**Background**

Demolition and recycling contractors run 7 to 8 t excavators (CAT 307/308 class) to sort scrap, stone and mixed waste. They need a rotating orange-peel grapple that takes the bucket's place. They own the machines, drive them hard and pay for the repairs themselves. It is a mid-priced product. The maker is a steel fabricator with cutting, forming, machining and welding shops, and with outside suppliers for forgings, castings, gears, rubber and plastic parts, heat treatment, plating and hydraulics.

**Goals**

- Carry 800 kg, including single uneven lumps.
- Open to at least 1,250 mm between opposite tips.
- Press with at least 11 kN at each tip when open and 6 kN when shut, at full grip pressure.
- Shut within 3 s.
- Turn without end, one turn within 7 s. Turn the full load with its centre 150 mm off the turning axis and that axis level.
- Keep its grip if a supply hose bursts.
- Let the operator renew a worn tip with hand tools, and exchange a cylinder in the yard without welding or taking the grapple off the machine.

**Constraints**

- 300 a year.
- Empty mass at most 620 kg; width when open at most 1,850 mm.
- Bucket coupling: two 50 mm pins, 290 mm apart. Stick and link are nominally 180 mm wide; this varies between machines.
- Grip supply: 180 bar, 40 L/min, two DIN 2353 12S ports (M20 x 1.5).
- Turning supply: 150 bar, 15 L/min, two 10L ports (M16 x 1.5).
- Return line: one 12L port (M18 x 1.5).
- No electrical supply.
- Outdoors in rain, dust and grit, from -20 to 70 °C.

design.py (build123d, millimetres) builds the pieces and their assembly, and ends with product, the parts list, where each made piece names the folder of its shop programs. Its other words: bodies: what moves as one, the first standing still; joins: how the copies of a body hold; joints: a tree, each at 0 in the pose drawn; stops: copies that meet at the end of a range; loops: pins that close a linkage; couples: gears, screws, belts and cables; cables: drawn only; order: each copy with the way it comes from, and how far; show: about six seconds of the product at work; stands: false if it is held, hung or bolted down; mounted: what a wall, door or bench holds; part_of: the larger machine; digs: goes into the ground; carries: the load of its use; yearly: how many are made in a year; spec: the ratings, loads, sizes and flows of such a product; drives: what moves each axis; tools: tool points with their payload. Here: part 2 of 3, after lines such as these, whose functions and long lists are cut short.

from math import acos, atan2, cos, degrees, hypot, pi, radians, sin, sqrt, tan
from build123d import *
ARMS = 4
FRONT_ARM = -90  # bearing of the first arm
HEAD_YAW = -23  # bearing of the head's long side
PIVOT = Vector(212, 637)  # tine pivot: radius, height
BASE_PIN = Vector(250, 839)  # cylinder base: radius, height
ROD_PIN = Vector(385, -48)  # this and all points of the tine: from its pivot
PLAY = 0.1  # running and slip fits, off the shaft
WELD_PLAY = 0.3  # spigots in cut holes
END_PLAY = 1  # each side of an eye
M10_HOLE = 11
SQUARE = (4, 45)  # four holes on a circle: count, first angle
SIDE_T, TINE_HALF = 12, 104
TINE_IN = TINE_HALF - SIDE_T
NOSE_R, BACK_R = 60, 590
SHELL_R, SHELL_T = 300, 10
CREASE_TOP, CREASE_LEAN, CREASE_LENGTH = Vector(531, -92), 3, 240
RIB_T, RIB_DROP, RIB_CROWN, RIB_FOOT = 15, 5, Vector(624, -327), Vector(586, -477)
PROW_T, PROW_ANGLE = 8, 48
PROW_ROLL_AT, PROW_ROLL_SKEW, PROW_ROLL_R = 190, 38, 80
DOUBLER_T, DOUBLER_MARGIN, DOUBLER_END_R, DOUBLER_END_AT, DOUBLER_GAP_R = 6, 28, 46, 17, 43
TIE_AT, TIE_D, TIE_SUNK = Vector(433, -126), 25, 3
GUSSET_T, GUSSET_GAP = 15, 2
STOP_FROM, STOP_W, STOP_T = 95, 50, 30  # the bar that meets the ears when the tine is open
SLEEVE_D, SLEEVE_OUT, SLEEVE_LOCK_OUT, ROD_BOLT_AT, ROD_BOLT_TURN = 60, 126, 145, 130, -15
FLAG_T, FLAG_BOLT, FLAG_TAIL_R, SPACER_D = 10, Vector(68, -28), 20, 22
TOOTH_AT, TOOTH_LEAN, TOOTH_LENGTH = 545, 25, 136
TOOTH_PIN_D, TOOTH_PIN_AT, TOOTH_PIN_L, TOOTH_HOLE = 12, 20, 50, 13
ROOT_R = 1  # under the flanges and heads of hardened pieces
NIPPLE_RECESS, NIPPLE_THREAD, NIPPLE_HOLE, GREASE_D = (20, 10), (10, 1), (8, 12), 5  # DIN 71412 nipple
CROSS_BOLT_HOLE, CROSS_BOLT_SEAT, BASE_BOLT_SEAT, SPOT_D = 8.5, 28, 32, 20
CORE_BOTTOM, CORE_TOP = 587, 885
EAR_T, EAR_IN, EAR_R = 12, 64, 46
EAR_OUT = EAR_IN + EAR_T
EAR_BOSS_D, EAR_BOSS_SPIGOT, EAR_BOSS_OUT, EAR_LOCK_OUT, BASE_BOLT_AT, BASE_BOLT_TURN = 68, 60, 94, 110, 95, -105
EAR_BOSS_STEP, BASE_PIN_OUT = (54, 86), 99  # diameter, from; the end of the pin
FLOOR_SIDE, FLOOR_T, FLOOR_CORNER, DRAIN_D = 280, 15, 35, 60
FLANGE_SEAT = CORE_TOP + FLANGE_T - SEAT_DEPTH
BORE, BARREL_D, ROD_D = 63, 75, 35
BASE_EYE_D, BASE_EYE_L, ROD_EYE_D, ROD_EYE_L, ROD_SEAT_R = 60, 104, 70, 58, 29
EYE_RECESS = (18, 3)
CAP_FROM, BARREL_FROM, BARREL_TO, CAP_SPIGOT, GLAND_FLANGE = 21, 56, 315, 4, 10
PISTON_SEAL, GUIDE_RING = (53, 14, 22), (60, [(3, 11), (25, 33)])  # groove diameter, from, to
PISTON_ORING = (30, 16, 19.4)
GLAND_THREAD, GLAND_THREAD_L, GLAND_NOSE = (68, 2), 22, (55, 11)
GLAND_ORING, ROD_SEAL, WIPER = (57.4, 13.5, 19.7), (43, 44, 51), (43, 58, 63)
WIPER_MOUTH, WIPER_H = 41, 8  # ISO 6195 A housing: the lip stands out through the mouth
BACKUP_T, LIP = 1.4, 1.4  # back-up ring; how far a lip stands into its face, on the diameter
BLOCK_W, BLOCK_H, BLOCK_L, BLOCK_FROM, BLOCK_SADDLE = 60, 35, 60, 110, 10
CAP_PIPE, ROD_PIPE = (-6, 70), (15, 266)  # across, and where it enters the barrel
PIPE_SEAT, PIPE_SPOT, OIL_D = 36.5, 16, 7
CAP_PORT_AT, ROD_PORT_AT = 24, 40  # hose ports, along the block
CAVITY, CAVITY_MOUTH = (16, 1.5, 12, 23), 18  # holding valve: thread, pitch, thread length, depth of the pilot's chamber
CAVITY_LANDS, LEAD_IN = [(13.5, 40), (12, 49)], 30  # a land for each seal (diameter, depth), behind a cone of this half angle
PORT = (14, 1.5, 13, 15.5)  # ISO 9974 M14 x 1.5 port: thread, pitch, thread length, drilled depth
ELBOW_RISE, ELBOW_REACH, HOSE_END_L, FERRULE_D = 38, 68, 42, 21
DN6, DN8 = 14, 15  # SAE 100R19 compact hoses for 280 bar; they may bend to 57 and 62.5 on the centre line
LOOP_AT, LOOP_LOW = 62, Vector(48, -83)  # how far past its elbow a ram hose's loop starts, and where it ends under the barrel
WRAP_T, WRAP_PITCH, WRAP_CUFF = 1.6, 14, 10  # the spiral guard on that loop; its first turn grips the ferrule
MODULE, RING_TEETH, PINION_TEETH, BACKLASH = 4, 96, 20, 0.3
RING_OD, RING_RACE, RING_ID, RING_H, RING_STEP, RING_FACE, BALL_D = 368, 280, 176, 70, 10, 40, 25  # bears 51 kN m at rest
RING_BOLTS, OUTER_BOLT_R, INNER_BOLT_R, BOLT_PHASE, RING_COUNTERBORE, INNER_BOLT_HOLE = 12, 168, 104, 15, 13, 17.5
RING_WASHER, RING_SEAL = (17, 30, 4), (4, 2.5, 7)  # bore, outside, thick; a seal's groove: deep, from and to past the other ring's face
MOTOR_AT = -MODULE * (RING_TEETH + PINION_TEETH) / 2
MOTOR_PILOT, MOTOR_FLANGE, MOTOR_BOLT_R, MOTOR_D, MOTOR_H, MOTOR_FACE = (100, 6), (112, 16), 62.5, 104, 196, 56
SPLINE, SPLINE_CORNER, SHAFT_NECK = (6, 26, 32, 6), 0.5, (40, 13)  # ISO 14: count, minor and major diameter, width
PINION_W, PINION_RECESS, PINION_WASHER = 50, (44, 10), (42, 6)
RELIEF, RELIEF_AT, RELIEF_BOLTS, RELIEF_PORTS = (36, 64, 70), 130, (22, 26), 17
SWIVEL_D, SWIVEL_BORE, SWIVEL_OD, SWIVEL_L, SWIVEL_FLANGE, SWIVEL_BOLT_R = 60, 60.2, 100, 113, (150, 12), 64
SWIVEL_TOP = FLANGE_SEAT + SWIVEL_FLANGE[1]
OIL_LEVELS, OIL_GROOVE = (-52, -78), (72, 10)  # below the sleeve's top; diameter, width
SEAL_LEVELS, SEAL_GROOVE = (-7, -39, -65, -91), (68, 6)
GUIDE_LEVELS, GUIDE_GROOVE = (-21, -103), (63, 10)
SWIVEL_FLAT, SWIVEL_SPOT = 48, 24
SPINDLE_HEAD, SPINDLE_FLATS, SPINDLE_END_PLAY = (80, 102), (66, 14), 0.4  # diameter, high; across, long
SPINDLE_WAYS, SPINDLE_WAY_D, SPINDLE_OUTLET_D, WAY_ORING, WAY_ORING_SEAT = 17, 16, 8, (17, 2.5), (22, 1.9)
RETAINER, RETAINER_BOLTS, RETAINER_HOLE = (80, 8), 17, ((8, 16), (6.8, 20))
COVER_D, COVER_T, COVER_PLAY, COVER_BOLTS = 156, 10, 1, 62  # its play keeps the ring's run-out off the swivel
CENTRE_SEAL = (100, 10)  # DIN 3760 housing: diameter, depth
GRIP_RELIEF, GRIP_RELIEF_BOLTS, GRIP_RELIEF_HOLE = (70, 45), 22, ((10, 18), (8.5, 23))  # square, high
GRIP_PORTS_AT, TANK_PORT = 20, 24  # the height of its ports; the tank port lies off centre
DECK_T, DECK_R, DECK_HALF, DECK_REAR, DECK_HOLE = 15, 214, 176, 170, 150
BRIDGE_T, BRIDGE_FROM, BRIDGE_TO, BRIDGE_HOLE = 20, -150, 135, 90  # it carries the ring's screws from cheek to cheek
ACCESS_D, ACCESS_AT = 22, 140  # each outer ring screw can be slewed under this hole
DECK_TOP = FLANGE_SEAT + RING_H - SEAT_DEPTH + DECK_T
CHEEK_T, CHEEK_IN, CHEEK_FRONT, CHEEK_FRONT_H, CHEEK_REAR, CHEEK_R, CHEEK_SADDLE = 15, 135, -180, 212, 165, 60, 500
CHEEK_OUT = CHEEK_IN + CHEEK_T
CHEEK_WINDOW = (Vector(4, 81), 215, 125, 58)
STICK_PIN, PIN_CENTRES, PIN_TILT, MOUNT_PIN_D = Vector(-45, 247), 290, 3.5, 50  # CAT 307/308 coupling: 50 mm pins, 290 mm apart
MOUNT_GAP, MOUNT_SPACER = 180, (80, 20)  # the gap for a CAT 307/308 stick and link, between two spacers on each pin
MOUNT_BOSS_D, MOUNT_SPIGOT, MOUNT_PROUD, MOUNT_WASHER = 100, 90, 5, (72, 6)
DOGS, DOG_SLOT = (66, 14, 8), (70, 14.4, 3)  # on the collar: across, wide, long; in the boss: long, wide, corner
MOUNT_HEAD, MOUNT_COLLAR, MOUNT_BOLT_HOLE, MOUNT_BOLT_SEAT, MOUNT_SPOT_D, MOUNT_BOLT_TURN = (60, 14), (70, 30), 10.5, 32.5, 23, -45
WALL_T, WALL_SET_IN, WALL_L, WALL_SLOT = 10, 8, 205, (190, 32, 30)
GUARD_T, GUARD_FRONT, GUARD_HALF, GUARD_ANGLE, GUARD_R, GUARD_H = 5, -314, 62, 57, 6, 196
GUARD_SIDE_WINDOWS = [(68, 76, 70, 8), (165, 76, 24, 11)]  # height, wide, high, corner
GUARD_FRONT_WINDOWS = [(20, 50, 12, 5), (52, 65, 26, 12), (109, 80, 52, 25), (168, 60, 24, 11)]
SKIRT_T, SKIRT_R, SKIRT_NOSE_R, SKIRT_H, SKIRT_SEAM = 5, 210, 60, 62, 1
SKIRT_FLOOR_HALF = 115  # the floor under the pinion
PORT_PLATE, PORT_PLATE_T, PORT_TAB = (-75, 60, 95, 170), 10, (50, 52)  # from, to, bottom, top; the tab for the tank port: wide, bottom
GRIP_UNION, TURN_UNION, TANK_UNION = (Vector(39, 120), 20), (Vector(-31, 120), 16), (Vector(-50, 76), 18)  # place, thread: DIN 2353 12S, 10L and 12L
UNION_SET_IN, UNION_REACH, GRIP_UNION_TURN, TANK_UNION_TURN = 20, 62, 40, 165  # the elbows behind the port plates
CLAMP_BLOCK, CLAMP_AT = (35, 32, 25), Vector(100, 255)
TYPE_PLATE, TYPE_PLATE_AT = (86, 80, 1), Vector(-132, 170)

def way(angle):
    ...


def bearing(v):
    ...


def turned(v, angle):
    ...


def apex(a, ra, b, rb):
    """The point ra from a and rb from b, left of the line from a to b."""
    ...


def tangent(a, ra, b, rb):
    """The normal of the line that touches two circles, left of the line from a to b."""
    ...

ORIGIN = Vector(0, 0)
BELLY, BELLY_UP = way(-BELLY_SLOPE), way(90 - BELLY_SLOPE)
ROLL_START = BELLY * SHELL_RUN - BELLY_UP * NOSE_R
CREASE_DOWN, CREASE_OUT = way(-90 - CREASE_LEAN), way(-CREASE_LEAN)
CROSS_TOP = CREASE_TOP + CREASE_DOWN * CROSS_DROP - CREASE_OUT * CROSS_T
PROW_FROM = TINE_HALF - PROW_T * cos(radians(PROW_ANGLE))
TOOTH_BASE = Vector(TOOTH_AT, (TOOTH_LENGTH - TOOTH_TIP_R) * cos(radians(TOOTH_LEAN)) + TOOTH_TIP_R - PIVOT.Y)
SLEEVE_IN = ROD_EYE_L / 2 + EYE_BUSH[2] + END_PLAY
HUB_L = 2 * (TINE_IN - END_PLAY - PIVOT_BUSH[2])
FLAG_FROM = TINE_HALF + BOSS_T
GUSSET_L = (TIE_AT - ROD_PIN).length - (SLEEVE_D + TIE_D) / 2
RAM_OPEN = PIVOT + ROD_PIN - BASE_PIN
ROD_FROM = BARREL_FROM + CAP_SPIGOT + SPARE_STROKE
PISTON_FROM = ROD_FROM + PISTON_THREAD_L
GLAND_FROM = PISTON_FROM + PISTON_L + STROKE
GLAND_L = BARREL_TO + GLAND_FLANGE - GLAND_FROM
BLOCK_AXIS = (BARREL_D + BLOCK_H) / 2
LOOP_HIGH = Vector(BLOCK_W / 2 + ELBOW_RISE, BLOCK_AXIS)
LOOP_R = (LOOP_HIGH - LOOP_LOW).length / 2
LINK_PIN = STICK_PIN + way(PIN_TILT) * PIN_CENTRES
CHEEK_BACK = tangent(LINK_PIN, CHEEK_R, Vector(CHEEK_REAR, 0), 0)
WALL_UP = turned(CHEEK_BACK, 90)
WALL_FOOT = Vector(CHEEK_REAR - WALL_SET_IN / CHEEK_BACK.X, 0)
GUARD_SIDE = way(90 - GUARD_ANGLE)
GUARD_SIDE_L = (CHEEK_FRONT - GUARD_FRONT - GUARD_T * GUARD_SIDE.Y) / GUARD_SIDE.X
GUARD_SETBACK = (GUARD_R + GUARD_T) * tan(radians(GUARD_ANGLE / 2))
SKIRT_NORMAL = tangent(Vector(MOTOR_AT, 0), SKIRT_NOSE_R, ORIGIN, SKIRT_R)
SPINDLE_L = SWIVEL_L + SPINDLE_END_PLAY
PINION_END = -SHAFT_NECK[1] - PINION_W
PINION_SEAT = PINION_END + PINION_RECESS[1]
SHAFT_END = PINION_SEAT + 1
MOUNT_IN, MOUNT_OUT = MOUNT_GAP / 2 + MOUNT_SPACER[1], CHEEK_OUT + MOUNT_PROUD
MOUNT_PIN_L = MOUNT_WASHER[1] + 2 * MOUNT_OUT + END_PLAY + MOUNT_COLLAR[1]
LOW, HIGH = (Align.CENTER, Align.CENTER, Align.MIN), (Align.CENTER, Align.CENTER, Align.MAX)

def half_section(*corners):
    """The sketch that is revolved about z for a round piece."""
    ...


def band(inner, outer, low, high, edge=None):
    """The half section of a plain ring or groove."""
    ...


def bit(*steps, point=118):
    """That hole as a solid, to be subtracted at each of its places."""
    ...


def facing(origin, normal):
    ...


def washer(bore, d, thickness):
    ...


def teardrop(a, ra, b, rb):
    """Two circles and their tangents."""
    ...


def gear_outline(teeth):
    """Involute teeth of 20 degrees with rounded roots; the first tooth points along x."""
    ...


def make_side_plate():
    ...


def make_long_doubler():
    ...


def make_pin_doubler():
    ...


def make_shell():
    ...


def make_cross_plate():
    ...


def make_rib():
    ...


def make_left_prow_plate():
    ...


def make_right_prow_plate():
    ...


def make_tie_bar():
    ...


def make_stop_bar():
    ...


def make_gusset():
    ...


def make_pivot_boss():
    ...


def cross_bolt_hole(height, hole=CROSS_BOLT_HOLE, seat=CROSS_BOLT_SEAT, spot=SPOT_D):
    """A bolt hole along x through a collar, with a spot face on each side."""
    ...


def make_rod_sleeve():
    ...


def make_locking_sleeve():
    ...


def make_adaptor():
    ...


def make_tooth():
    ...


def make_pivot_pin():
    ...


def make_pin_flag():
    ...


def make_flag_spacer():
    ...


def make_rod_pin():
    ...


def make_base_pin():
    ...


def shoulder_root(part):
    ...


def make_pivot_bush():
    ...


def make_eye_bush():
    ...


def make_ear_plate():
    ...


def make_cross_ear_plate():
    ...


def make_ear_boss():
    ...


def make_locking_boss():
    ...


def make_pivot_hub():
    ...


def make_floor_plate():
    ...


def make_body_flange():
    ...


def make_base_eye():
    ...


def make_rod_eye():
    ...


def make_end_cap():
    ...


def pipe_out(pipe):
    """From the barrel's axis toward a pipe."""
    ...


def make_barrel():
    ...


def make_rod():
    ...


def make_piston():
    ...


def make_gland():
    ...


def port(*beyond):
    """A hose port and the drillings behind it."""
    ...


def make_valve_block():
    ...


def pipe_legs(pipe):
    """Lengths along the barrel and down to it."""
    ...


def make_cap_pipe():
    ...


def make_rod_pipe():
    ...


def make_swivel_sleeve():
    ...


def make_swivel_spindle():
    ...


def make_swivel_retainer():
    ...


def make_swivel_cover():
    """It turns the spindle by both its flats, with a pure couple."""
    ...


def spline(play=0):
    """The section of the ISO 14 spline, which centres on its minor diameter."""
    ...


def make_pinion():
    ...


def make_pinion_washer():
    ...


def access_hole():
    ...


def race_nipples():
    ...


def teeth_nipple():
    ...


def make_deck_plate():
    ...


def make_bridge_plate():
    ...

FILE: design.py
def make_head_cheek():
    front = Vector(CHEEK_FRONT, CHEEK_FRONT_H)
    rise = tangent(front, 0, STICK_PIN, CHEEK_R)
    saddle = apex(STICK_PIN, CHEEK_R + CHEEK_SADDLE, LINK_PIN, CHEEK_R + CHEEK_SADDLE)
    first, second = (pin + (saddle - pin).normalized() * CHEEK_R for pin in (STICK_PIN, LINK_PIN))
    with BuildPart() as part:
        with BuildSketch():
            with BuildLine():
                Polyline(LINK_PIN + CHEEK_BACK * CHEEK_R, (CHEEK_REAR, 0), (CHEEK_FRONT, 0), front, STICK_PIN + rise * CHEEK_R)
                RadiusArc(STICK_PIN + rise * CHEEK_R, first, CHEEK_R)
                RadiusArc(second, first, CHEEK_SADDLE)
                ThreePointArc(second, LINK_PIN + way(45) * CHEEK_R, LINK_PIN + CHEEK_BACK * CHEEK_R)
            make_face()
            with Locations(CHEEK_WINDOW[0]):
                RectangleRounded(*CHEEK_WINDOW[1:], mode=Mode.SUBTRACT)
            with Locations(STICK_PIN, LINK_PIN):
                Circle((MOUNT_SPIGOT + WELD_PLAY) / 2, mode=Mode.SUBTRACT)
        extrude(amount=CHEEK_T)
    return part.part


def make_mount_boss():
    low, high = MOUNT_IN - CHEEK_IN, MOUNT_OUT - CHEEK_IN
    long, wide, corner = DOG_SLOT
    with BuildPart() as part:
        revolve(half_section((MOUNT_PIN_D, low, 1), (MOUNT_BOSS_D, low, 2), (MOUNT_BOSS_D, 0), (MOUNT_SPIGOT, 0), (MOUNT_SPIGOT, high, 1), (MOUNT_PIN_D, high, 1)), Axis.Z)
        with BuildSketch(Plane.XY.offset(high)):  # the collar's dogs lie in this slot and keep the pin from turning
            RectangleRounded(wide, long, corner)
        extrude(amount=-DOGS[2], mode=Mode.SUBTRACT)
    return part.part


def make_back_wall():
    wide, high, at = WALL_SLOT
    with BuildPart() as part:
        with BuildSketch():
            Rectangle(WALL_L, 2 * CHEEK_IN, align=(Align.MIN, Align.CENTER))
            with Locations((at, 0)):
                SlotOverall(wide, high, rotation=90, mode=Mode.SUBTRACT)
        extrude(amount=WALL_T)
    return part.part


def guard_windows(windows):
    with BuildSketch(mode=Mode.PRIVATE) as sketch:
        for at, wide, high, corner in windows:
            with Locations((0, at)):
                RectangleRounded(wide, high, corner)
    return sketch.sketch


def guard_side():
    """One side of the motor guard, from the end of its bend at x = 0."""
    length = GUARD_SIDE_L - GUARD_SETBACK
    with BuildSketch(mode=Mode.PRIVATE) as sketch:
        Polygon((0, 0), (length, 0), (length, CHEEK_FRONT_H), (0, GUARD_H), align=None)
        with Locations((length / 2, 0)):
            add(guard_windows(GUARD_SIDE_WINDOWS), mode=Mode.SUBTRACT)
    return sketch.sketch


def make_motor_guard():
    half = GUARD_HALF - GUARD_SETBACK
    with BuildPart() as part:
        with BuildSketch(Plane.XZ.offset(-half)):
            Rectangle(GUARD_T, GUARD_H, align=Align.MIN)
        revolve(axis=Axis((GUARD_R + GUARD_T, half, 0), (0, 0, -1)), revolution_arc=GUARD_ANGLE)
        side = Plane(origin=Vector(0, GUARD_HALF) + GUARD_SIDE * GUARD_SETBACK, x_dir=GUARD_SIDE, z_dir=turned(GUARD_SIDE, -90))
        extrude(side * guard_side(), GUARD_T, dir=side.z_dir)
        mirror(about=Plane.XZ)
        with BuildSketch(Plane.YZ):
            Rectangle(2 * half, GUARD_H, align=(Align.CENTER, Align.MIN))
            add(guard_windows(GUARD_FRONT_WINDOWS), mode=Mode.SUBTRACT)
        extrude(amount=GUARD_T)
    return part.part


def skirt_seam():
    """The middle of one straight run, on the outside."""
    return Vector(MOTOR_AT / 2, 0) + SKIRT_NORMAL * (SKIRT_R + SKIRT_NOSE_R) / 2


def make_gear_skirt():
    nose = Vector(MOTOR_AT, 0)
    with BuildPart() as part:
        with BuildSketch():
            add(teardrop(ORIGIN, SKIRT_R, nose, SKIRT_NOSE_R))
            add(teardrop(ORIGIN, SKIRT_R - SKIRT_T, nose, SKIRT_NOSE_R - SKIRT_T), mode=Mode.SUBTRACT)
            with Locations(skirt_seam()):
                Rectangle(4 * SKIRT_T, SKIRT_SEAM, rotation=bearing(SKIRT_NORMAL), mode=Mode.SUBTRACT)
        extrude(amount=SKIRT_H)
    return part.part


def make_skirt_floor():
    with BuildPart() as part:
        with BuildSketch():
            add(teardrop(ORIGIN, SKIRT_R - SKIRT_T - PLAY, Vector(MOTOR_AT, 0), SKIRT_NOSE_R - SKIRT_T - PLAY))
            Circle(SKIRT_R - SKIRT_T, mode=Mode.SUBTRACT)
            Rectangle(4 * SKIRT_R, 2 * SKIRT_FLOOR_HALF, mode=Mode.INTERSECT)
        extrude(amount=SKIRT_T, dir=(0, 0, 1))
    return part.part


def port_plate(tank):
    """It lies behind a cheek's window; y is the height over the deck."""
    (x0, x1, z0, z1), (tab, tab_low) = PORT_PLATE, PORT_TAB
    lower = [(x0, tab_low), (x0 + tab, tab_low), (x0 + tab, z0)] if tank else [(x0, z0)]
    with BuildPart() as part:
        with BuildSketch() as outline:
            Polygon(*lower, (x1, z0), (x1, z1), (x0, z1), align=None)
            fillet(outline.vertices(), PORT_PLATE_T)
            for at, thread in (GRIP_UNION, TURN_UNION, TANK_UNION)[:3 if tank else 2]:
                with Locations(at):
                    Circle(thread / 2 + 0.5, mode=Mode.SUBTRACT)
        extrude(amount=PORT_PLATE_T)
    return part.part


def make_port_plate():
    return port_plate(tank=False)


def make_tank_port_plate():
    return port_plate(tank=True)


def make_clamp_block():
    with BuildPart() as part:
        Box(*CLAMP_BLOCK, align=LOW)
        Hole(5)  # M10 for a hose clamp
    return part.part


def make_type_plate():
    with BuildPart() as part:
        with BuildSketch():
            RectangleRounded(*TYPE_PLATE[:2], 3)
        extrude(amount=TYPE_PLATE[2])
    return part.part


def make_mount_pin():
    head, head_t = MOUNT_HEAD
    with BuildPart() as part:
        revolve(half_section((0, -head_t), (head, -head_t, 2), (head, 0), (MOUNT_PIN_D - PLAY, 0), (MOUNT_PIN_D - PLAY, MOUNT_PIN_L, 2), (0, MOUNT_PIN_L)), Axis.Z)
        fillet(shoulder_root(part), ROOT_R)
        with Locations(facing((0, 0, MOUNT_PIN_L - MOUNT_COLLAR[1] / 2), (1, 0, 0))):
            Cylinder(MOUNT_BOLT_HOLE / 2, MOUNT_PIN_D, mode=Mode.SUBTRACT)
    return part.part


def make_pin_collar():
    (d, length), (across, wide, long) = MOUNT_COLLAR, DOGS
    with BuildPart() as part:
        revolve(half_section((MOUNT_PIN_D, -long, 1), (across, -long, 1), (across, 0), (d, 0, 1), (d, length, 1), (MOUNT_PIN_D, length, 1)), Axis.Z)
        with Locations([(side * (wide + d) / 2, 0) for side in (-1, 1)]):
            Box(d, d, long, align=HIGH, mode=Mode.SUBTRACT)
        add(cross_bolt_hole(length / 2, MOUNT_BOLT_HOLE, MOUNT_BOLT_SEAT, MOUNT_SPOT_D), mode=Mode.SUBTRACT)
    return part.part


def make_mount_spacer():
    d, length = MOUNT_SPACER
    with BuildPart() as part:
        revolve(band(MOUNT_PIN_D + PLAY, d, 0, length, 1), Axis.Z)
    return part.part


def make_pin_washer():
    return washer(MOUNT_PIN_D + 2 * ROOT_R + 0.5, *MOUNT_WASHER)


# ---- Bought parts
def hexagon(flats, low, high):
    with BuildPart(mode=Mode.PRIVATE) as part:
        with BuildSketch(Plane.XY.offset(low)):
            RegularPolygon(flats / 2, 6, major_radius=False)
        extrude(amount=high - low)
    return part.part


def cap_screw(d, length):
    head, key = {8: (13, 6), 10: (16, 8), 12: (18, 10), 16: (24, 14)}[d]
    with BuildPart() as part:
        revolve(half_section((0, -length), (d, -length, 0.6), (d, 0), (head, 0), (head, d, d / 10), (0, d)), Axis.Z)
        add(hexagon(key, 0.45 * d, d), mode=Mode.SUBTRACT)
    return part.part


def hex_bolt(d, length):
    flats, high = {8: (13, 5.3), 10: (16, 6.4)}[d]
    with BuildPart() as part:
        revolve(half_section((0, -length), (d, -length, 0.6), (d, 0), (0, 0)), Axis.Z)
        add(hexagon(flats, 0, high))
    return part.part


def nut(d, flats, high, insert=None):
    with BuildPart() as part:
        add(hexagon(flats, 0, high))
        if insert:
            Cylinder(0.47 * flats, insert, align=LOW)
        Hole(d / 2)
    return part.part


def ring(inner, outer, low, high):
    with BuildPart() as part:
        revolve(band(inner, outer, low, high), Axis.Z)
    return part.part


def seal(lip, groove, low, high):
    """A seal as moulded: its back lies in the groove, and its lip stands into the face that it runs on."""
    back = lip + (groove - lip) * 0.7
    mid, lip_half = (low + high) / 2, (high - low) / 6
    with BuildPart() as part:
        revolve(half_section((groove, low + 0.1), (groove, high - 0.1), (back, high - 0.1), (lip, mid + lip_half), (lip, mid - lip_half), (back, low + 0.1)), Axis.Z)
    return part.part


def make_wiper():
    """Its heel snaps into the groove, and its lip stands out of the gland."""
    (groove, low, high), neck = WIPER, WIPER_MOUTH - 1
    with BuildPart() as part:
        revolve(half_section((ROD_D + 2, low + 0.1), (groove, low + 0.1), (groove, high - 0.1), (neck, high - 0.1), (neck, high + 1), (ROD_D + 1, low + WIPER_H), (ROD_D - LIP, low + WIPER_H)), Axis.Z)
    return part.part


def split_ring(inner, outer, groove_w):
    with BuildPart() as part:
        revolve(band(inner, outer, 0.1, groove_w - 0.1), Axis.Z, 355)
    return part.part


def make_backup_ring():
    with BuildPart() as part:
        revolve(band(GLAND_ORING[0], BORE - PLAY / 2, 0, BACKUP_T), Axis.Z)
        with Locations((0, BORE / 2, BACKUP_T / 2)):
            Box(BORE / 4, BORE / 4, 0.2, rotation=(0, 22, 0), mode=Mode.SUBTRACT)  # the scarf cut
    return part.part


def o_ring(bore, cord):
    with BuildPart() as part:
        Torus((bore + cord) / 2, cord / 2)
    return part.part


def make_access_plug():
    with BuildPart() as part:
        revolve(half_section((0, -12), (ACCESS_D - 1, -12), (ACCESS_D + 0.6, -6), (ACCESS_D, 0), (ACCESS_D + 6, 0), (ACCESS_D + 6, 3, 1), (0, 3)), Axis.Z)
    return part.part


def make_tooth_pin():
    with BuildPart() as part:
        revolve(band(TOOTH_PIN_D - 5, TOOTH_PIN_D, -TOOTH_PIN_L / 2, TOOTH_PIN_L / 2, 0.8), Axis.Z)
        Box(TOOTH_PIN_D, 1, TOOTH_PIN_L, align=(Align.MIN, Align.CENTER, Align.CENTER), mode=Mode.SUBTRACT)
    return part.part


def make_grease_nipple():
    with BuildPart() as part:
        revolve(half_section((0, -5), (10, -5, 0.5), (10, 0), (5, 0), (5, 5), (6.5, 6.5), (6.5, 8), (4, 9.5), (0, 9.5)), Axis.Z)
        add(hexagon(11, 0, 3))
        Hole(1)
    return part.part


def make_hose_end():
    thread, _, length, _ = PORT
    with BuildPart() as part:
        revolve(half_section((0, 1 - length), (thread, 1 - length, 0.6), (thread, 10), (FERRULE_D, 10, 1.5), (FERRULE_D, HOSE_END_L), (0, HOSE_END_L)), Axis.Z)
        add(hexagon(19, 0, 8))
        Hole(OIL_D / 2)
    return part.part


def make_swivel_hose_end():
    """A hexagon stud adaptor, and the nut and ferrule of the hose."""
    thread, _, length, _ = PORT
    with BuildPart() as part:
        revolve(half_section((0, 1 - length), (thread, 1 - length, 0.6), (thread, 40), (FERRULE_D, 40, 1.5), (FERRULE_D, ELBOW_REACH), (0, ELBOW_REACH)), Axis.Z)
        add(hexagon(19, 0, 12))
        add(hexagon(19, 22, 38))
        Hole(OIL_D / 2)
    return part.part


def make_hose_elbow():
    """A hexagon stud adaptor, a swivel elbow on it, and the nut and ferrule of the hose."""
    (thread, _, length, _), rise = PORT, ELBOW_RISE
    with BuildPart() as part:
        revolve(half_section((0, 1 - length), (thread, 1 - length, 0.6), (thread, rise), (0, rise)), Axis.Z)
        add(hexagon(19, 0, rise - 30))
        add(hexagon(17, rise - 26, rise - 16))
        with Locations((0, 0, rise)):
            Box(17, 17, 17)
        with Locations(Plane.YZ.shift_origin((0, 0, rise)).location):
            Cylinder(thread / 2, ELBOW_REACH, align=LOW)
            add(hexagon(22, 17, 33))
            add(ring(OIL_D, FERRULE_D, 37, ELBOW_REACH))
            Cylinder(OIL_D / 2, ELBOW_REACH, align=LOW, mode=Mode.SUBTRACT)
        with Locations((0, 0, rise + OIL_D / 2)):
            Cylinder(OIL_D / 2, 2 * rise, align=HIGH, mode=Mode.SUBTRACT)
    return part.part


def make_hose_guard():
    """It runs along x and turns toward y."""
    bore, cuff, start = DN6 + 4 * PLAY, FERRULE_D - PLAY / 2, WRAP_CUFF - LOOP_AT
    with BuildPart() as part:
        with BuildLine() as line:
            Line((start, 0), ORIGIN)
            ThreePointArc(ORIGIN, (LOOP_R, LOOP_R), (0, 2 * LOOP_R))
        path = Wire(line.edges())
        with BuildSketch(Plane.YZ.offset(start)):
            Circle(bore / 2 + WRAP_T)
            Circle(bore / 2, mode=Mode.SUBTRACT)
        sweep(path=path)
        steps = [k * WRAP_PITCH / path.length for k in range(1, round(path.length / WRAP_PITCH))]
        with Locations([Plane(origin=path @ t, x_dir=(0, 0, 1), z_dir=path % t).location * Rot(0, 12, 0) for t in steps]):
            add(ring(bore + WRAP_T, FERRULE_D, -1.2, 1.2), mode=Mode.SUBTRACT)
        inner = [(bore, WRAP_CUFF), (cuff, 0), (cuff, -WRAP_CUFF)]
        with Locations(Plane.YZ.offset(-LOOP_AT).location):
            add(revolve(half_section(*inner, *[(d + 2 * WRAP_T, z) for d, z in reversed(inner)]), Axis.Z, mode=Mode.PRIVATE))
    return part.part


def bulkhead_union(thread):
    with BuildPart() as part:
        revolve(half_section((0, -HOSE_END_L), (FERRULE_D, -HOSE_END_L), (FERRULE_D, -10, 1.5), (thread, -10), (thread, 34, 0.8), (0, 34)), Axis.Z)
        add(hexagon(thread + 7, -8, 0))
        Hole(OIL_D / 2)
    return part.part


def bulkhead_elbow(thread):
    with BuildPart() as part:
        revolve(half_section((0, -UNION_SET_IN), (thread, -UNION_SET_IN), (thread, 34, 0.8), (0, 34)), Axis.Z)
        add(hexagon(thread + 7, -8, 0))
        with Locations(Plane.YZ.shift_origin((0, 0, -UNION_SET_IN)).location):
            Box(FERRULE_D, FERRULE_D, FERRULE_D)
            Cylinder(8, UNION_REACH, align=LOW)
            add(ring(OIL_D, FERRULE_D, UNION_REACH - 32, UNION_REACH))
            Cylinder(OIL_D / 2, UNION_REACH, align=LOW, mode=Mode.SUBTRACT)
        with Locations((0, 0, -UNION_SET_IN - OIL_D / 2)):
            Cylinder(OIL_D / 2, 100, align=LOW, mode=Mode.SUBTRACT)
    return part.part


def make_holding_valve():
    (thread, _, length, _), ((upper, _), (lower, depth)) = CAVITY, CAVITY_LANDS
    waist = CAP_PORT_AT + OIL_D / 2 + 1 - BLOCK_L
    with BuildPart() as part:
        revolve(half_section((0, 1 - depth), (lower - PLAY, 1 - depth, 0.5), (lower - PLAY, waist), (upper - PLAY, waist), (upper - PLAY, 1 - length), (thread, 1 - length), (thread, 0), (8, 0), (8, 26, 0.8), (0, 26)), Axis.Z)
        add(hexagon(19, 0, 9))
        add(hexagon(13, 13, 20))
        with Locations((0, 0, CAP_PORT_AT - BLOCK_L)):
            Cylinder(OIL_D / 2, upper, rotation=(0, 90, 0), mode=Mode.SUBTRACT)
            Cylinder(OIL_D / 2, depth, align=HIGH, mode=Mode.SUBTRACT)
    return part.part


def ring_seal(out):
    """It sits in a groove of one ring, and its lip presses on the other ring's face, z = 0; out is 1 for the upper seal, -1 for the lower."""
    deep, low, high = RING_SEAL
    section = [(-2 * deep, low), (6, low), (20, -0.5), (22, 0.5), (10, low + 2), (10, high), (-2 * deep, high)]
    with BuildPart() as part:
        revolve(half_section(*[(RING_RACE + out * d, out * z) for d, z in section]), Axis.Z)
    return part.part


def make_geared_ring():
    high, race, (deep, near, far) = RING_H - RING_STEP, RING_H / 2, RING_SEAL
    with BuildPart() as part:
        extrude(Plane.XY.offset(high - RING_FACE) * gear_outline(RING_TEETH), RING_FACE, dir=(0, 0, 1))
        revolve(half_section((0, 0), (RING_OD - PLAY, 0, 0.5), (RING_OD - PLAY, high), (0, high)), Axis.Z)
        Hole(RING_RACE / 2 + 1)
        with Locations((0, 0, race)):
            Torus(RING_RACE / 2, BALL_D / 2 + 0.05, mode=Mode.SUBTRACT)
        with Locations((0, 0, high)):
            with PolarLocations(OUTER_BOLT_R, RING_BOLTS, BOLT_PHASE):
                CounterBoreHole(13.5 / 2, 10, RING_COUNTERBORE)
        revolve(band(RING_RACE, RING_RACE + 2 * deep, RING_STEP - far, RING_STEP - near), Axis.Z, mode=Mode.SUBTRACT)
    return part.part


def make_inner_ring():
    face, (deep, near, far) = RING_H - RING_STEP, RING_SEAL
    with BuildPart() as part:
        revolve(band(RING_ID, RING_RACE - 2 - PLAY, RING_STEP, RING_H, 0.5), Axis.Z)
        revolve(band(RING_RACE - 2 * deep, RING_RACE, face + near, face + far), Axis.Z, mode=Mode.SUBTRACT)
        with Locations((0, 0, RING_H / 2)):
            Torus(RING_RACE / 2, BALL_D / 2)  # the row of balls
        with Locations((0, 0, RING_H)):
            with PolarLocations(INNER_BOLT_R, RING_BOLTS, BOLT_PHASE):
                add(bit((16, 32)), mode=Mode.SUBTRACT)
        for at in race_nipples():  # grease ways to the balls
            with Locations(at + Vector(0, 0, RING_H)):
                add(bit((GREASE_D, RING_H / 2 + 3)), mode=Mode.SUBTRACT)
            with Locations(facing(at + Vector(0, 0, RING_H / 2), at)):
                Cylinder(GREASE_D / 2 - 0.5, RING_RACE / 2, align=LOW, mode=Mode.SUBTRACT)
    return part.part


def relief_bolts():
    return [(a * RELIEF_BOLTS[0], b * RELIEF_BOLTS[1]) for a in (-1, 1) for b in (-1, 1)]


def make_motor_case():
    side, flange_t = MOTOR_FLANGE
    with BuildPart() as part:
        with BuildSketch():
            RectangleRounded(side, side, 12)
            with PolarLocations(MOTOR_BOLT_R, *SQUARE):
                Circle(13.5 / 2, mode=Mode.SUBTRACT)
        extrude(amount=flange_t)
        revolve(half_section((0, -MOTOR_PILOT[1]), (MOTOR_PILOT[0] - PLAY, -MOTOR_PILOT[1], 1), (MOTOR_PILOT[0] - PLAY, 0), (MOTOR_D - 16, 0), (MOTOR_D - 16, 34), (MOTOR_D, 42), (MOTOR_D, MOTOR_H - 16), (MOTOR_D - 8, MOTOR_H - 16), (MOTOR_D - 8, MOTOR_H, 4), (0, MOTOR_H)), Axis.Z)
        with Locations((0, 0, RELIEF_AT)):
            Box(MOTOR_FACE, *RELIEF[1:], align=(Align.MIN, Align.CENTER, Align.CENTER))
        with Locations([facing((MOTOR_FACE, y, RELIEF_AT + z), (1, 0, 0)) for y, z in relief_bolts()]):
            add(bit((8, 16)), mode=Mode.SUBTRACT)
        with Locations((0, 0, flange_t)):
            Cylinder(SHAFT_NECK[0] / 2 + 0.05, 2 * flange_t, align=HIGH, mode=Mode.SUBTRACT)
    return part.part


def make_motor_shaft():
    neck, drop = SHAFT_NECK
    with BuildPart() as part:
        revolve(half_section((0, -drop), (neck, -drop), (neck, MOTOR_FLANGE[1] - 0.1), (0, MOTOR_FLANGE[1] - 0.1)), Axis.Z)
        extrude(Plane.XY.offset(SHAFT_END) * spline(PLAY), -drop - SHAFT_END)
        with Locations(facing((0, 0, SHAFT_END), (0, 0, -1))):
            add(bit((10, 22)), mode=Mode.SUBTRACT)
    return part.part


def make_relief_valve():
    deep, wide, high = RELIEF
    with BuildPart() as part:
        Box(wide, high, deep, align=LOW)
        for side in (-1, 1):
            with Locations(facing((side * wide / 2, 0, deep / 2), (side, 0, 0))):
                add(hexagon(19, 0, 14))
                Cylinder(6, 24, align=LOW)
            with Locations((side * RELIEF_PORTS, 0, deep)):
                add(bit((PORT[0], PORT[2])), mode=Mode.SUBTRACT)
        with Locations(relief_bolts()):
            Hole(4.5)
    return part.part


def grip_relief_ports():
    """The two grip ports, and the tank port."""
    return [Plane(origin=(x * GRIP_RELIEF[0] / 2, y, GRIP_PORTS_AT), x_dir=(0, 1, 0), z_dir=(x, 0, 0)).location for x, y in ((1, -SPINDLE_WAYS), (1, SPINDLE_WAYS), (-1, TANK_PORT))]


def make_grip_relief_valve():
    side, high = GRIP_RELIEF
    with BuildPart() as part:
        Box(side, side, high, align=LOW)
        for y in (-1, 1):
            with Locations(facing((0, y * side / 2, high / 2), (0, y, 0))):
                add(hexagon(19, 0, 14))
                Cylinder(6, 24, align=LOW)
            with Locations(facing((0, y * SPINDLE_WAYS, 0), (0, 0, -1))):
                add(bit((PORT[0] - 2, GRIP_PORTS_AT + 4)), mode=Mode.SUBTRACT)
        with Locations(grip_relief_ports()[:2]):
            add(port((SPINDLE_OUTLET_D, side / 2)), mode=Mode.SUBTRACT)
        with Locations(grip_relief_ports()[2]):
            add(port(), mode=Mode.SUBTRACT)
        with Locations((GRIP_RELIEF_BOLTS, 0), (-GRIP_RELIEF_BOLTS, 0)):
            Hole(M10_HOLE / 2)
    return part.part


# ---- Places
def frame(origin, x, z):
    return Location(Plane(origin=origin, x_dir=x, z_dir=z))


def upright(point, y, turn=0):
    """A piece at a point of the x-z plane, turned in that plane, with its own z toward -y."""
    return frame((point.X, y, point.Y), (way(turn).X, 0, way(turn).Y), (0, -1, 0))


def outward(point, y, turn=0):
    """The same, with its own z pointing away from the middle."""
    return frame((point.X, y, point.Y), (way(turn).X, 0, way(turn).Y), (0, y, 0))


def paired(inner, thickness, point=ORIGIN):
    return [upright(point, -inner), upright(point, inner + thickness)]


def flat_on(point, along):
    """A plate that lies across the arm from a point, its own x along a direction of the x-z plane."""
    return frame((point.X, 0, point.Y), (along.X, 0, along.Y), (-along.Y, 0, along.X))


def prow_place(side):
    down, out = (Vector(v.X, 0, v.Y) for v in (CREASE_DOWN, CREASE_OUT))
    lean, skew = way(PROW_ANGLE), way(PROW_ROLL_SKEW)
    across, normal = out * lean.X - Vector(0, side, 0) * lean.Y, out * lean.Y + Vector(0, side, 0) * lean.X
    return frame(Vector(CREASE_TOP.X, side * PROW_FROM, CREASE_TOP.Y) + down * PROW_ROLL_AT, down * skew.Y - across * skew.X, normal)


def pipe_place(pipe):
    along = 1 if pipe[1] > BLOCK_FROM else -1
    return frame((pipe[0], BLOCK_AXIS, pipe[1] - along * pipe_legs(pipe)[0]), (0, 0, along), Vector(0, 0, along).cross(-pipe_out(pipe)))


def bolt_and_nut(collar, height, seat):
    """Places for the head and the nut of a cross bolt; the nut is on the collar's +x side."""
    return [collar * frame((side * seat, 0, height), (0, 1, 0), (side, 0, 0)) for side in (-1, 1)]


def ring_of(radius, count, phase, z):
    return [Pos(way(phase + 360 * k / count) * radius + Vector(0, 0, z)) for k in range(count)]


def at_each(frames, *places):
    return [f * p for f in frames for p in places]


SIDES, FLIP = (-1, 1), Rot(180, 0, 0)
arms = [Rot(0, 0, FRONT_ARM + 360 * k / ARMS) for k in range(ARMS)]
tines = at_each(arms, Pos(PIVOT.X, 0, PIVOT.Y))
rams = at_each(arms, frame((BASE_PIN.X, 0, BASE_PIN.Y), (0, 1, 0), (RAM_OPEN.X, 0, RAM_OPEN.Y)))
head = Rot(0, 0, HEAD_YAW) * Pos(0, 0, DECK_TOP)
motor = head * Pos(MOTOR_AT, 0, 0)
relief = motor * frame((MOTOR_FACE, 0, RELIEF_AT), (0, 1, 0), (1, 0, 0))
shaft = motor * Rot(0, 0, 180 / PINION_TEETH + (180 + HEAD_YAW) % (360 / RING_TEETH) * RING_TEETH / PINION_TEETH)
spindle = Rot(0, 0, HEAD_YAW) * Pos(0, 0, SWIVEL_TOP)
tooth_seat = flat_on(TOOTH_BASE, way(-TOOTH_LEAN))
base_eye, rod_eye = (frame((0, 0, z), (0, 1, 0), (1, 0, 0)) for z in (0, RAM_OPEN.length))
rod_lock, base_lock = outward(ROD_PIN, -SLEEVE_IN, ROD_BOLT_TURN), outward(BASE_PIN, -EAR_OUT, BASE_BOLT_TURN)
rod_bolt = bolt_and_nut(rod_lock, ROD_BOLT_AT - SLEEVE_IN, CROSS_BOLT_SEAT)
base_bolt = bolt_and_nut(base_lock, BASE_BOLT_AT - EAR_OUT, BASE_BOLT_SEAT)
collars = [outward(pin, -MOUNT_OUT - END_PLAY, MOUNT_BOLT_TURN) for pin in (STICK_PIN, LINK_PIN)]
mount_bolts = [bolt_and_nut(collar, MOUNT_COLLAR[1] / 2, MOUNT_BOLT_SEAT) for collar in collars]
ram_elbows = [frame((side * BLOCK_W / 2, BLOCK_AXIS, BLOCK_FROM + at), (0, 0, 1), (side, 0, 0)) for side, at in zip(SIDES, (CAP_PORT_AT, ROD_PORT_AT))]
hose_loops = [frame((elbow * Pos(ELBOW_REACH + LOOP_AT, 0, ELBOW_RISE)).position, (0, 0, 1), (LOOP_HIGH.Y - LOOP_LOW.Y, side * (LOOP_LOW.X - LOOP_HIGH.X), 0)) for side, elbow in zip(SIDES, ram_elbows)]
swivel_ends = [frame((SWIVEL_FLAT, 0, SWIVEL_TOP + z), (0, 1, 0), (1, 0, 0)) for z in OIL_LEVELS]
grip_relief = spindle * Pos(0, 0, SPINDLE_HEAD[1])
relief_ends = [relief * Pos(side * RELIEF_PORTS, 0, RELIEF[0]) for side in SIDES]
grip_ends = at_each([grip_relief], *grip_relief_ports())
grip_unions, turn_unions, tank_unions = ([head * outward(at, side * (CHEEK_IN - PORT_PLATE_T), turn) for side in sides]
                                         for (at, _), turn, sides in ((GRIP_UNION, GRIP_UNION_TURN, SIDES), (TURN_UNION, 0, SIDES), (TANK_UNION, TANK_UNION_TURN, [-1])))
head_nipples = [head * Pos(at.X, at.Y, z) for at, z in zip([*race_nipples(), teeth_nipple()], (BRIDGE_T, BRIDGE_T, 0))]
gusset_at = ROD_PIN + (TIE_AT - ROD_PIN).normalized() * (SLEEVE_D + GUSSET_L) / 2


def copies(shape, places):
    return [place * shape for place in places]


if __name__ == "__main__":
    assembly = Compound(children=[
        *copies(make_shell(), at_each(tines, flat_on(ROLL_START - BELLY_UP * SHELL_T, BELLY))),  # Shell
        *copies(make_side_plate(), at_each(tines, *paired(TINE_IN, SIDE_T))),  # Side plate
        *copies(make_long_doubler(), at_each(tines, *paired(TINE_HALF, DOUBLER_T))),  # Long doubler

        *copies(make_pin_doubler(), at_each(tines, *paired(TINE_HALF, DOUBLER_T, ROD_PIN))),  # Pin doubler
        *copies(make_cross_plate(), at_each(tines, flat_on(CROSS_TOP, CREASE_DOWN))),  # Cross plate
        *copies(make_rib(), at_each(tines, upright(CREASE_TOP, RIB_T / 2))),  # Rib
        *copies(make_left_prow_plate(), at_each(tines, prow_place(-1))),  # Left prow plate
        *copies(make_right_prow_plate(), at_each(tines, prow_place(1))),  # Right prow plate
        *copies(make_pivot_boss(), at_each(tines, *[outward(ORIGIN, side * TINE_HALF) for side in SIDES])),  # Pivot boss
        *copies(make_rod_sleeve(), at_each(tines, outward(ROD_PIN, SLEEVE_IN))),  # Rod sleeve
        *copies(make_locking_sleeve(), at_each(tines, rod_lock)),  # Locking sleeve
        *copies(make_tie_bar(), at_each(tines, upright(TIE_AT, 0))),  # Tie bar
        *copies(make_gusset(), at_each(tines, *[flat_on(gusset_at, (TIE_AT - ROD_PIN).normalized()) * Pos(0, side * (TINE_IN + SLEEVE_IN + GUSSET_GAP) / 2, -GUSSET_T / 2) for side in SIDES])),  # Gusset
        *copies(make_stop_bar(), at_each(tines, flat_on(BELLY * STOP_FROM - BELLY_UP * NOSE_R, BELLY))),  # Stop bar
        *copies(make_adaptor(), at_each(tines, tooth_seat)),  # Adaptor
        *copies(make_tooth(), at_each(tines, tooth_seat)),  # Tooth
        *copies(make_tooth_pin(), at_each(tines, tooth_seat * upright(Vector(0, -TOOTH_PIN_AT), 0))),  # Tooth pin
        *copies(make_pivot_pin(), at_each(tines, upright(ORIGIN, FLAG_FROM))),  # Pivot pin
        *copies(make_pin_flag(), at_each(tines, upright(ORIGIN, -FLAG_FROM))),  # Pin flag
        *copies(make_flag_spacer(), at_each(tines, upright(FLAG_BOLT, -TINE_HALF - DOUBLER_T))),  # Flag spacer
        *copies(hex_bolt(10, 50), at_each(tines, upright(FLAG_BOLT, -TINE_IN) * FLIP)),  # Flag bolt
        *copies(make_rod_pin(), at_each(tines, upright(ROD_PIN, SLEEVE_OUT, ROD_BOLT_TURN))),  # Rod pin
        *copies(make_base_pin(), at_each(arms, upright(BASE_PIN, BASE_PIN_OUT, BASE_BOLT_TURN))),  # Base pin
        *copies(hex_bolt(8, 70), at_each(tines, rod_bolt[0])),  # Rod pin bolt
        *copies(hex_bolt(8, 80), at_each(arms, base_bolt[0])),  # Base pin bolt
        *copies(nut(8, 13, 6.8, 9.2), at_each(tines, rod_bolt[1]) + at_each(arms, base_bolt[1])),  # Lock nut M8
        *copies(nut(10, 16, 8.4, 11.4), at_each(tines, upright(FLAG_BOLT, -FLAG_FROM - FLAG_T)) + [head * pair[1] for pair in mount_bolts]),  # Lock nut M10
        *copies(make_grease_nipple(), at_each(tines, outward(ORIGIN, NIPPLE_RECESS[1] - FLAG_FROM - FLAG_T), outward(ORIGIN, FLAG_FROM - NIPPLE_RECESS[1])) + at_each(rams, *[e * facing((d / 2 - EYE_RECESS[1], 0, 0), (1, 0, 0)) for e, d in ((base_eye, BASE_EYE_D), (rod_eye, ROD_EYE_D))]) + head_nipples),  # Grease nipple
        *copies(make_floor_plate(), [Pos(0, 0, CORE_BOTTOM - FLOOR_T)]),  # Floor plate
        *copies(make_body_flange(), [Pos(0, 0, CORE_TOP)]),  # Body flange
        *copies(make_ear_plate(), at_each([arms[0]], *paired(EAR_IN, EAR_T))),  # Ear plate
        *copies(make_cross_ear_plate(), at_each([arms[1]], *paired(EAR_IN, EAR_T))),  # Cross ear plate
        *copies(make_ear_boss(), at_each(arms, outward(BASE_PIN, EAR_OUT))),  # Ear boss
        *copies(make_locking_boss(), at_each(arms, base_lock)),  # Locking boss
        *copies(make_pivot_hub(), at_each(tines, upright(ORIGIN, 0))),  # Pivot hub
        *copies(make_pivot_bush(), at_each(tines, *[outward(ORIGIN, side * HUB_L / 2) for side in SIDES])),  # Pivot bush
        *copies(make_barrel(), at_each(rams, Pos(0, 0, BARREL_FROM))),  # Barrel
        *copies(make_end_cap(), at_each(rams, Pos(0, 0, BARREL_FROM))),  # End cap
        *copies(make_base_eye(), at_each(rams, base_eye)),  # Base eye
        *copies(make_valve_block(), at_each(rams, Pos(0, BLOCK_AXIS, BLOCK_FROM))),  # Valve block
        *copies(make_cap_pipe(), at_each(rams, pipe_place(CAP_PIPE))),  # Cap pipe
        *copies(make_rod_pipe(), at_each(rams, pipe_place(ROD_PIPE))),  # Rod pipe
        *copies(make_holding_valve(), at_each(rams, Pos(CAP_PIPE[0], BLOCK_AXIS, BLOCK_FROM + BLOCK_L))),  # Holding valve
        *copies(make_gland(), at_each(rams, Pos(0, 0, GLAND_FROM))),  # Gland
        *copies(o_ring(57, 3.5), at_each(rams, Pos(0, 0, GLAND_FROM + (sum(GLAND_ORING[1:]) - BACKUP_T) / 2))),  # Gland O-ring
        *copies(make_backup_ring(), at_each(rams, Pos(0, 0, GLAND_FROM + GLAND_ORING[2] - BACKUP_T))),  # Back-up ring
        *copies(seal(ROD_D - LIP, *ROD_SEAL), at_each(rams, Pos(0, 0, GLAND_FROM))),  # Rod seal
        *copies(make_wiper(), at_each(rams, Pos(0, 0, GLAND_FROM))),  # Wiper
        *copies(make_rod(), at_each(rams, Pos(0, 0, ROD_FROM))),  # Piston rod
        *copies(make_rod_eye(), at_each(rams, rod_eye)),  # Rod eye
        *copies(make_piston(), at_each(rams, Pos(0, 0, PISTON_FROM))),  # Piston
        *copies(seal(BORE + LIP, *PISTON_SEAL), at_each(rams, Pos(0, 0, PISTON_FROM))),  # Piston seal
        *copies(split_ring(GUIDE_RING[0], BORE - PLAY, GUIDE_RING[1][0][1] - GUIDE_RING[1][0][0]), at_each(rams, *[Pos(0, 0, PISTON_FROM + span[0]) for span in GUIDE_RING[1]])),  # Guide ring
        *copies(o_ring(25.5, 2.5), at_each(rams, Pos(0, 0, PISTON_FROM + sum(PISTON_ORING[1:]) / 2))),  # Piston O-ring
        *copies(nut(24, 36, 21.5, 28.7), at_each(rams, Pos(0, 0, PISTON_FROM) * FLIP)),  # Piston nut
        *copies(make_eye_bush(), at_each(rams, *[e * flip * Pos(0, 0, length / 2) for e, length in ((base_eye, BASE_EYE_L), (rod_eye, ROD_EYE_L)) for flip in (FLIP, Pos())])),  # Eye bush
        *copies(make_hose_elbow(), at_each(rams, *ram_elbows)),  # Hose elbow
        *copies(make_hose_guard(), at_each(rams, *hose_loops)),  # Hose guard
        *copies(make_swivel_hose_end(), at_each(arms, *swivel_ends)),  # Swivel hose end
        *copies(make_hose_end(), relief_ends + grip_ends),  # Hose end
        *copies(make_swivel_sleeve(), [Pos(0, 0, SWIVEL_TOP)]),  # Swivel sleeve
        *copies(make_swivel_spindle(), [spindle]),  # Swivel spindle
        *copies(seal(SWIVEL_D - LIP, SEAL_GROOVE[0], -SEAL_GROOVE[1] / 2, SEAL_GROOVE[1] / 2), [Pos(0, 0, SWIVEL_TOP + z) for z in SEAL_LEVELS]),  # Rotary seal
        *copies(split_ring(SWIVEL_D - PLAY / 2, *GUIDE_GROOVE), [Pos(0, 0, SWIVEL_TOP + z - GUIDE_GROOVE[1] / 2) for z in GUIDE_LEVELS]),  # Swivel guide ring
        *copies(make_swivel_retainer(), [spindle * Pos(0, 0, -SPINDLE_L - RETAINER[1])]),  # Swivel retainer
        *copies(cap_screw(8, 20), [spindle * Pos(side * RETAINER_BOLTS, 0, -SPINDLE_L - RETAINER[1]) * FLIP for side in SIDES]),  # Retainer screw, thread lock
        *copies(seal(SPINDLE_HEAD[0] - LIP, CENTRE_SEAL[0] + 0.3, 0, CENTRE_SEAL[1]), [head]),  # Centre seal
        *copies(make_swivel_cover(), [head * Pos(0, 0, BRIDGE_T)]),  # Swivel cover
        *copies(cap_screw(10, 25), ring_of(SWIVEL_BOLT_R, *SQUARE, SWIVEL_TOP) + [head * Pos(0, side * COVER_BOLTS, BRIDGE_T + COVER_T) for side in SIDES]),  # Screw M10, thread lock
        *copies(o_ring(*WAY_ORING), [grip_relief * Pos(0, side * SPINDLE_WAYS, -WAY_ORING_SEAT[1] / 2) for side in SIDES]),  # Spindle O-ring
        *copies(make_grip_relief_valve(), [grip_relief]),  # Grip relief valve
        *copies(cap_screw(10, 60), [grip_relief * Pos(side * GRIP_RELIEF_BOLTS, 0, GRIP_RELIEF[1]) for side in SIDES]),  # Grip valve screw
        *copies(make_geared_ring(), [Pos(0, 0, FLANGE_SEAT)]),  # Slewing ring gear
        *copies(make_inner_ring(), [Rot(0, 0, HEAD_YAW) * Pos(0, 0, FLANGE_SEAT)]),  # Slewing ring inner race
        *copies(ring_seal(1), [Pos(0, 0, FLANGE_SEAT + RING_H - RING_STEP)]),  # Ring seal
        *copies(ring_seal(-1), [Pos(0, 0, FLANGE_SEAT + RING_STEP)]),  # Lower ring seal
        *copies(cap_screw(12, 65), ring_of(OUTER_BOLT_R, RING_BOLTS, BOLT_PHASE, FLANGE_SEAT + RING_H - RING_STEP - RING_COUNTERBORE)),  # Outer ring screw, thread lock
        *copies(washer(*RING_WASHER), at_each([head], *ring_of(INNER_BOLT_R, RING_BOLTS, BOLT_PHASE, BRIDGE_T))),  # Ring washer
        *copies(cap_screw(16, 65), at_each([head], *ring_of(INNER_BOLT_R, RING_BOLTS, BOLT_PHASE, BRIDGE_T + RING_WASHER[2]))),  # Inner ring screw, thread lock
        *copies(make_motor_case(), [motor]),  # Slew motor
        *copies(make_motor_shaft(), [shaft]),  # Motor shaft
        *copies(make_pinion(), [shaft * Pos(0, 0, PINION_END)]),  # Pinion
        *copies(make_pinion_washer(), [shaft * Pos(0, 0, PINION_SEAT - PINION_WASHER[1])]),  # Pinion washer
        *copies(cap_screw(10, 25), [shaft * Pos(0, 0, PINION_SEAT - PINION_WASHER[1]) * FLIP]),  # Pinion screw, thread lock
        *copies(cap_screw(12, 30), at_each([motor], *ring_of(MOTOR_BOLT_R, *SQUARE, MOTOR_FLANGE[1]))),  # Motor screw, thread lock
        *copies(make_relief_valve(), [relief]),  # Relief valve
        *copies(cap_screw(8, 50), [relief * Pos(x, y, RELIEF[0]) for x, y in relief_bolts()]),  # Valve screw
        *copies(make_deck_plate(), [head]),  # Deck plate
        *copies(make_bridge_plate(), [head]),  # Bridge plate
        *copies(make_access_plug(), [head * Pos(0, 0, BRIDGE_T) * Pos(access_hole())]),  # Access plug
        *copies(make_head_cheek(), at_each([head], *paired(CHEEK_IN, CHEEK_T))),  # Head cheek
        *copies(make_mount_boss(), [head * outward(pin, side * CHEEK_IN, MOUNT_BOLT_TURN) for side in SIDES for pin in (STICK_PIN, LINK_PIN)]),  # Mount boss
        *copies(make_back_wall(), [head * flat_on(WALL_FOOT, WALL_UP)]),  # Back wall
        *copies(make_motor_guard(), [head * Pos(GUARD_FRONT, 0, 0)]),  # Motor guard
        *copies(make_gear_skirt(), [head * Pos(0, 0, -DECK_T - SKIRT_H)]),  # Gear skirt
        *copies(make_skirt_floor(), [head * Pos(0, 0, -DECK_T - SKIRT_H)]),  # Skirt floor
        *copies(make_tank_port_plate(), [head * upright(ORIGIN, PORT_PLATE_T - CHEEK_IN)]),  # Tank port plate
        *copies(make_port_plate(), [head * upright(ORIGIN, CHEEK_IN)]),  # Port plate
        *copies(make_clamp_block(), [head * outward(CLAMP_AT, CHEEK_OUT, PIN_TILT)]),  # Clamp block
        *copies(make_type_plate(), [head * outward(TYPE_PLATE_AT, -CHEEK_OUT)]),  # Type plate
        *copies(bulkhead_elbow(GRIP_UNION[1]), grip_unions),  # Grip union
        *copies(bulkhead_union(TURN_UNION[1]), turn_unions),  # Turn union
        *copies(bulkhead_elbow(TANK_UNION[1]), tank_unions),  # Tank union
        *copies(nut(20, 30, 10), at_each(grip_unions, Pos(0, 0, PORT_PLATE_T))),  # Grip union nut
        *copies(nut(16, 24, 8), at_each(turn_unions, Pos(0, 0, PORT_PLATE_T))),  # Turn union nut
        *copies(nut(18, 27, 9), at_each(tank_unions, Pos(0, 0, PORT_PLATE_T))),  # Tank union nut
        *copies(make_mount_spacer(), [head * outward(pin, side * MOUNT_GAP / 2) for side in SIDES for pin in (STICK_PIN, LINK_PIN)]),  # Mount spacer
        *copies(make_pin_washer(), [head * outward(pin, MOUNT_OUT) for pin in (STICK_PIN, LINK_PIN)]),  # Pin washer
        *copies(make_mount_pin(), [head * upright(pin, MOUNT_OUT + MOUNT_WASHER[1], MOUNT_BOLT_TURN) for pin in (STICK_PIN, LINK_PIN)]),  # Mount pin
        *copies(make_pin_collar(), at_each([head], *collars)),  # Pin collar
        *copies(hex_bolt(10, 80), [head * pair[0] for pair in mount_bolts]),  # Collar bolt
    ])


# ---- The product
BLACK, RED, STEEL, ZINC, GOLD = "#17181a paint", "#d5332b paint", "steel", "zinc steel", "#c9a94a zinc steel"
S355, S235, C45, ALLOY, CASE = "structural steel S355", "mild steel S235", "steel C45", "alloy steel 42CrMo4", "case-hardening steel 16MnCr5"
PRESSURE, HOLDING, PAYLOAD, TIP_FORCE = 180, 230, 800, 16600  # bar supplied, bar held, kg, and N on a tooth when its valve gives way
MOTOR_NAME = "disc-valve orbital hydraulic motor 250 cc, 150 bar, 32 mm splined shaft in taper roller bearings for 15 kN radial"
RING_NAME = "four-point slewing ring bearing 176 x 392 x 70, outer gear module 4, 96 teeth"
K = range(ARMS)


def made(material, finish, *names, **more):
    return {name: {"folder": name.lower().replace(" ", "_"), "material": material, "finish": finish, **more} for name in names}


def thread(male, d, pitch, start, end):
    return {"male": male, "d": d, "pitch": pitch, "from": list(start), "to": list(end)}


def of(name, k, count=1, first=0):
    """The copies of a piece on arm k, of which each arm has so many."""
    return [f"{name}-{first + count * k + i + 1}" for i in range(count)]


def numbers(name, first, last=None):
    return [f"{name}-{i}" for i in range(first, (last or first) + 1)]


def spot(place, point=(0, 0, 0)):
    return [round(v, 3) for v in (place * Pos(*point)).position]


def aim(place, direction):
    return [round(v, 5) for v in ((place * Pos(*direction)).position - place.position).normalized()]


def put(names, place=Pos(), direction=(0, 0, 1), travel=100):
    return {"put": [names] if isinstance(names, str) else names, "from": aim(place, direction), "travel": travel}


def lift(v):
    return (v.X, 0, v.Y)


STUD = thread(True, PORT[0], PORT[1], (0, 0, 0), (0, 0, 1 - PORT[2]))
pieces = {
    **made("wear steel 450 HB", BLACK, "Shell"),
    **made(S355, BLACK, "Side plate", "Long doubler", "Pin doubler", "Cross plate", "Rib", "Left prow plate", "Right prow plate", "Gusset", "Tie bar", "Stop bar"),
    **made(S355, BLACK, "Pivot boss", "Rod sleeve", "Locking sleeve", "Pin flag", "Flag spacer"),
    **made(ALLOY, BLACK, "Adaptor", "Tooth", "Pivot pin", "Rod pin", "Base pin"),
    **made(S355, BLACK, "Floor plate", "Body flange", "Ear plate", "Cross ear plate", "Ear boss", "Locking boss", "Pivot hub"),
    **made(CASE, "blackened steel", "Pivot bush", "Eye bush", "Pinion"),
    **made(S355, BLACK, "End cap", "Base eye", "Rod eye", "Valve block"),
    **made(S235, BLACK, "Cap pipe", "Rod pipe"),
    **made(S355, BLACK, "Barrel", threads=[thread(False, *GLAND_THREAD, (0, 0, BARREL_TO - BARREL_FROM), (0, 0, BARREL_TO - BARREL_FROM - GLAND_THREAD_L))]),
    **made("ductile iron", BLACK, "Gland", threads=[thread(True, *GLAND_THREAD, (0, 0, GLAND_L - GLAND_FLANGE - GLAND_THREAD_L), (0, 0, GLAND_L - GLAND_FLANGE - 4))]),
    **made(C45, "#3c3e42 steel", "Piston rod"),
    **made(C45, STEEL, "Piston"),
    **made("ductile iron", BLACK, "Swivel sleeve"),
    **made(ALLOY, STEEL, "Swivel spindle"),
    **made(S355, ZINC, "Swivel retainer", "Swivel cover", "Pinion washer"),
    **made(S355, RED, "Deck plate", "Bridge plate", "Head cheek", "Mount boss", "Back wall", "Clamp block"),
    **made(S355, BLACK, "Port plate", "Tank port plate"),
    **made(S235, RED, "Motor guard", "Gear skirt", "Skirt floor"),
    **made("aluminium 5052-H32", "aluminium", "Type plate"),
    **made(ALLOY, GOLD, "Mount pin"),
    **made(S355, GOLD, "Pin collar", "Mount spacer"),
    **made(S355, BLACK, "Pin washer"),
    # Cap screws are class 12.9 with zinc flake, hexagon bolts 10.9. The thread lock is of medium strength.
    **{name: {"bought": size, "finish": finish} for name, size, finish in (
        ("Flag bolt", "ISO4017 M10x50", BLACK), ("Rod pin bolt", "ISO4017 M8x70", BLACK), ("Base pin bolt", "ISO4017 M8x80", BLACK), ("Collar bolt", "ISO4017 M10x80", ZINC),
        ("Lock nut M8", "ISO7040 M8", BLACK), ("Lock nut M10", "ISO7040 M10", "blackened steel"), ("Piston nut", "ISO10511 M24x2", ZINC),
        ("Grip union nut", "ISO4035 M20x1.5", GOLD), ("Turn union nut", "ISO4035 M16x1.5", GOLD), ("Grip valve screw", "ISO4762 M10x60", ZINC),
        ("Retainer screw, thread lock", "ISO4762 M8x20", ZINC), ("Valve screw", "ISO4762 M8x50", ZINC), ("Screw M10, thread lock", "ISO4762 M10x25", ZINC), ("Motor screw, thread lock", "ISO4762 M12x30", ZINC),
        ("Outer ring screw, thread lock", "ISO4762 M12x65", ZINC), ("Inner ring screw, thread lock", "ISO4762 M16x65", ZINC), ("Pinion screw, thread lock", "ISO4762 M10x25", ZINC))},
    "Gland O-ring": {"bought": "ORING 57x3.5", "material": "rubber NBR"},
    "Piston O-ring": {"bought": "ORING 25.5x2.5", "material": "rubber NBR"},
    "Spindle O-ring": {"bought": "ORING 17x2.5", "material": "rubber NBR"},
    "Rod seal": {"bought": "rod seal 35 x 43 x 7, 400 bar", "material": "rubber NBR", "finish": "blue rubber", "grams": 4},
    "Wiper": {"bought": "wiper seal ISO 6195 A 35 x 43 x 5", "material": "rubber NBR", "finish": "black rubber", "grams": 3},
    "Piston seal": {"bought": "double-acting piston seal 63 x 53 x 8, 400 bar", "material": "rubber NBR", "finish": "blue rubber", "grams": 8},
    "Rotary seal": {"bought": "rotary swivel seal 60 x 68 x 6, 300 bar", "material": "rubber NBR", "finish": "blue rubber", "grams": 6},
    "Centre seal": {"bought": "shaft seal DIN 3760 AS 80 x 100 x 10", "material": "rubber NBR", "finish": "black rubber", "grams": 45},
    "Ring seal": {"bought": "slewing ring lip seal for a 272 x 4.5 groove", "material": "rubber NBR", "finish": "black rubber", "grams": 47},
    "Lower ring seal": {"bought": "slewing ring lip seal for a 288 x 4.5 groove", "material": "rubber NBR", "finish": "black rubber", "grams": 45},
    "Access plug": {"bought": "blanking plug for a 22 mm hole", "material": "rubber NBR", "finish": "black rubber", "grams": 8},
    "Hose guard": {"bought": "spiral hose guard for 14 mm hose, 290 long", "material": "HDPE", "finish": "black plastic", "grams": 20, "flexible": True},
    "Swivel guide ring": {"bought": "split rod guide ring 60 x 63 x 10", "material": "acetal (POM)", "finish": "white plastic", "grams": 4, "flexible": True},
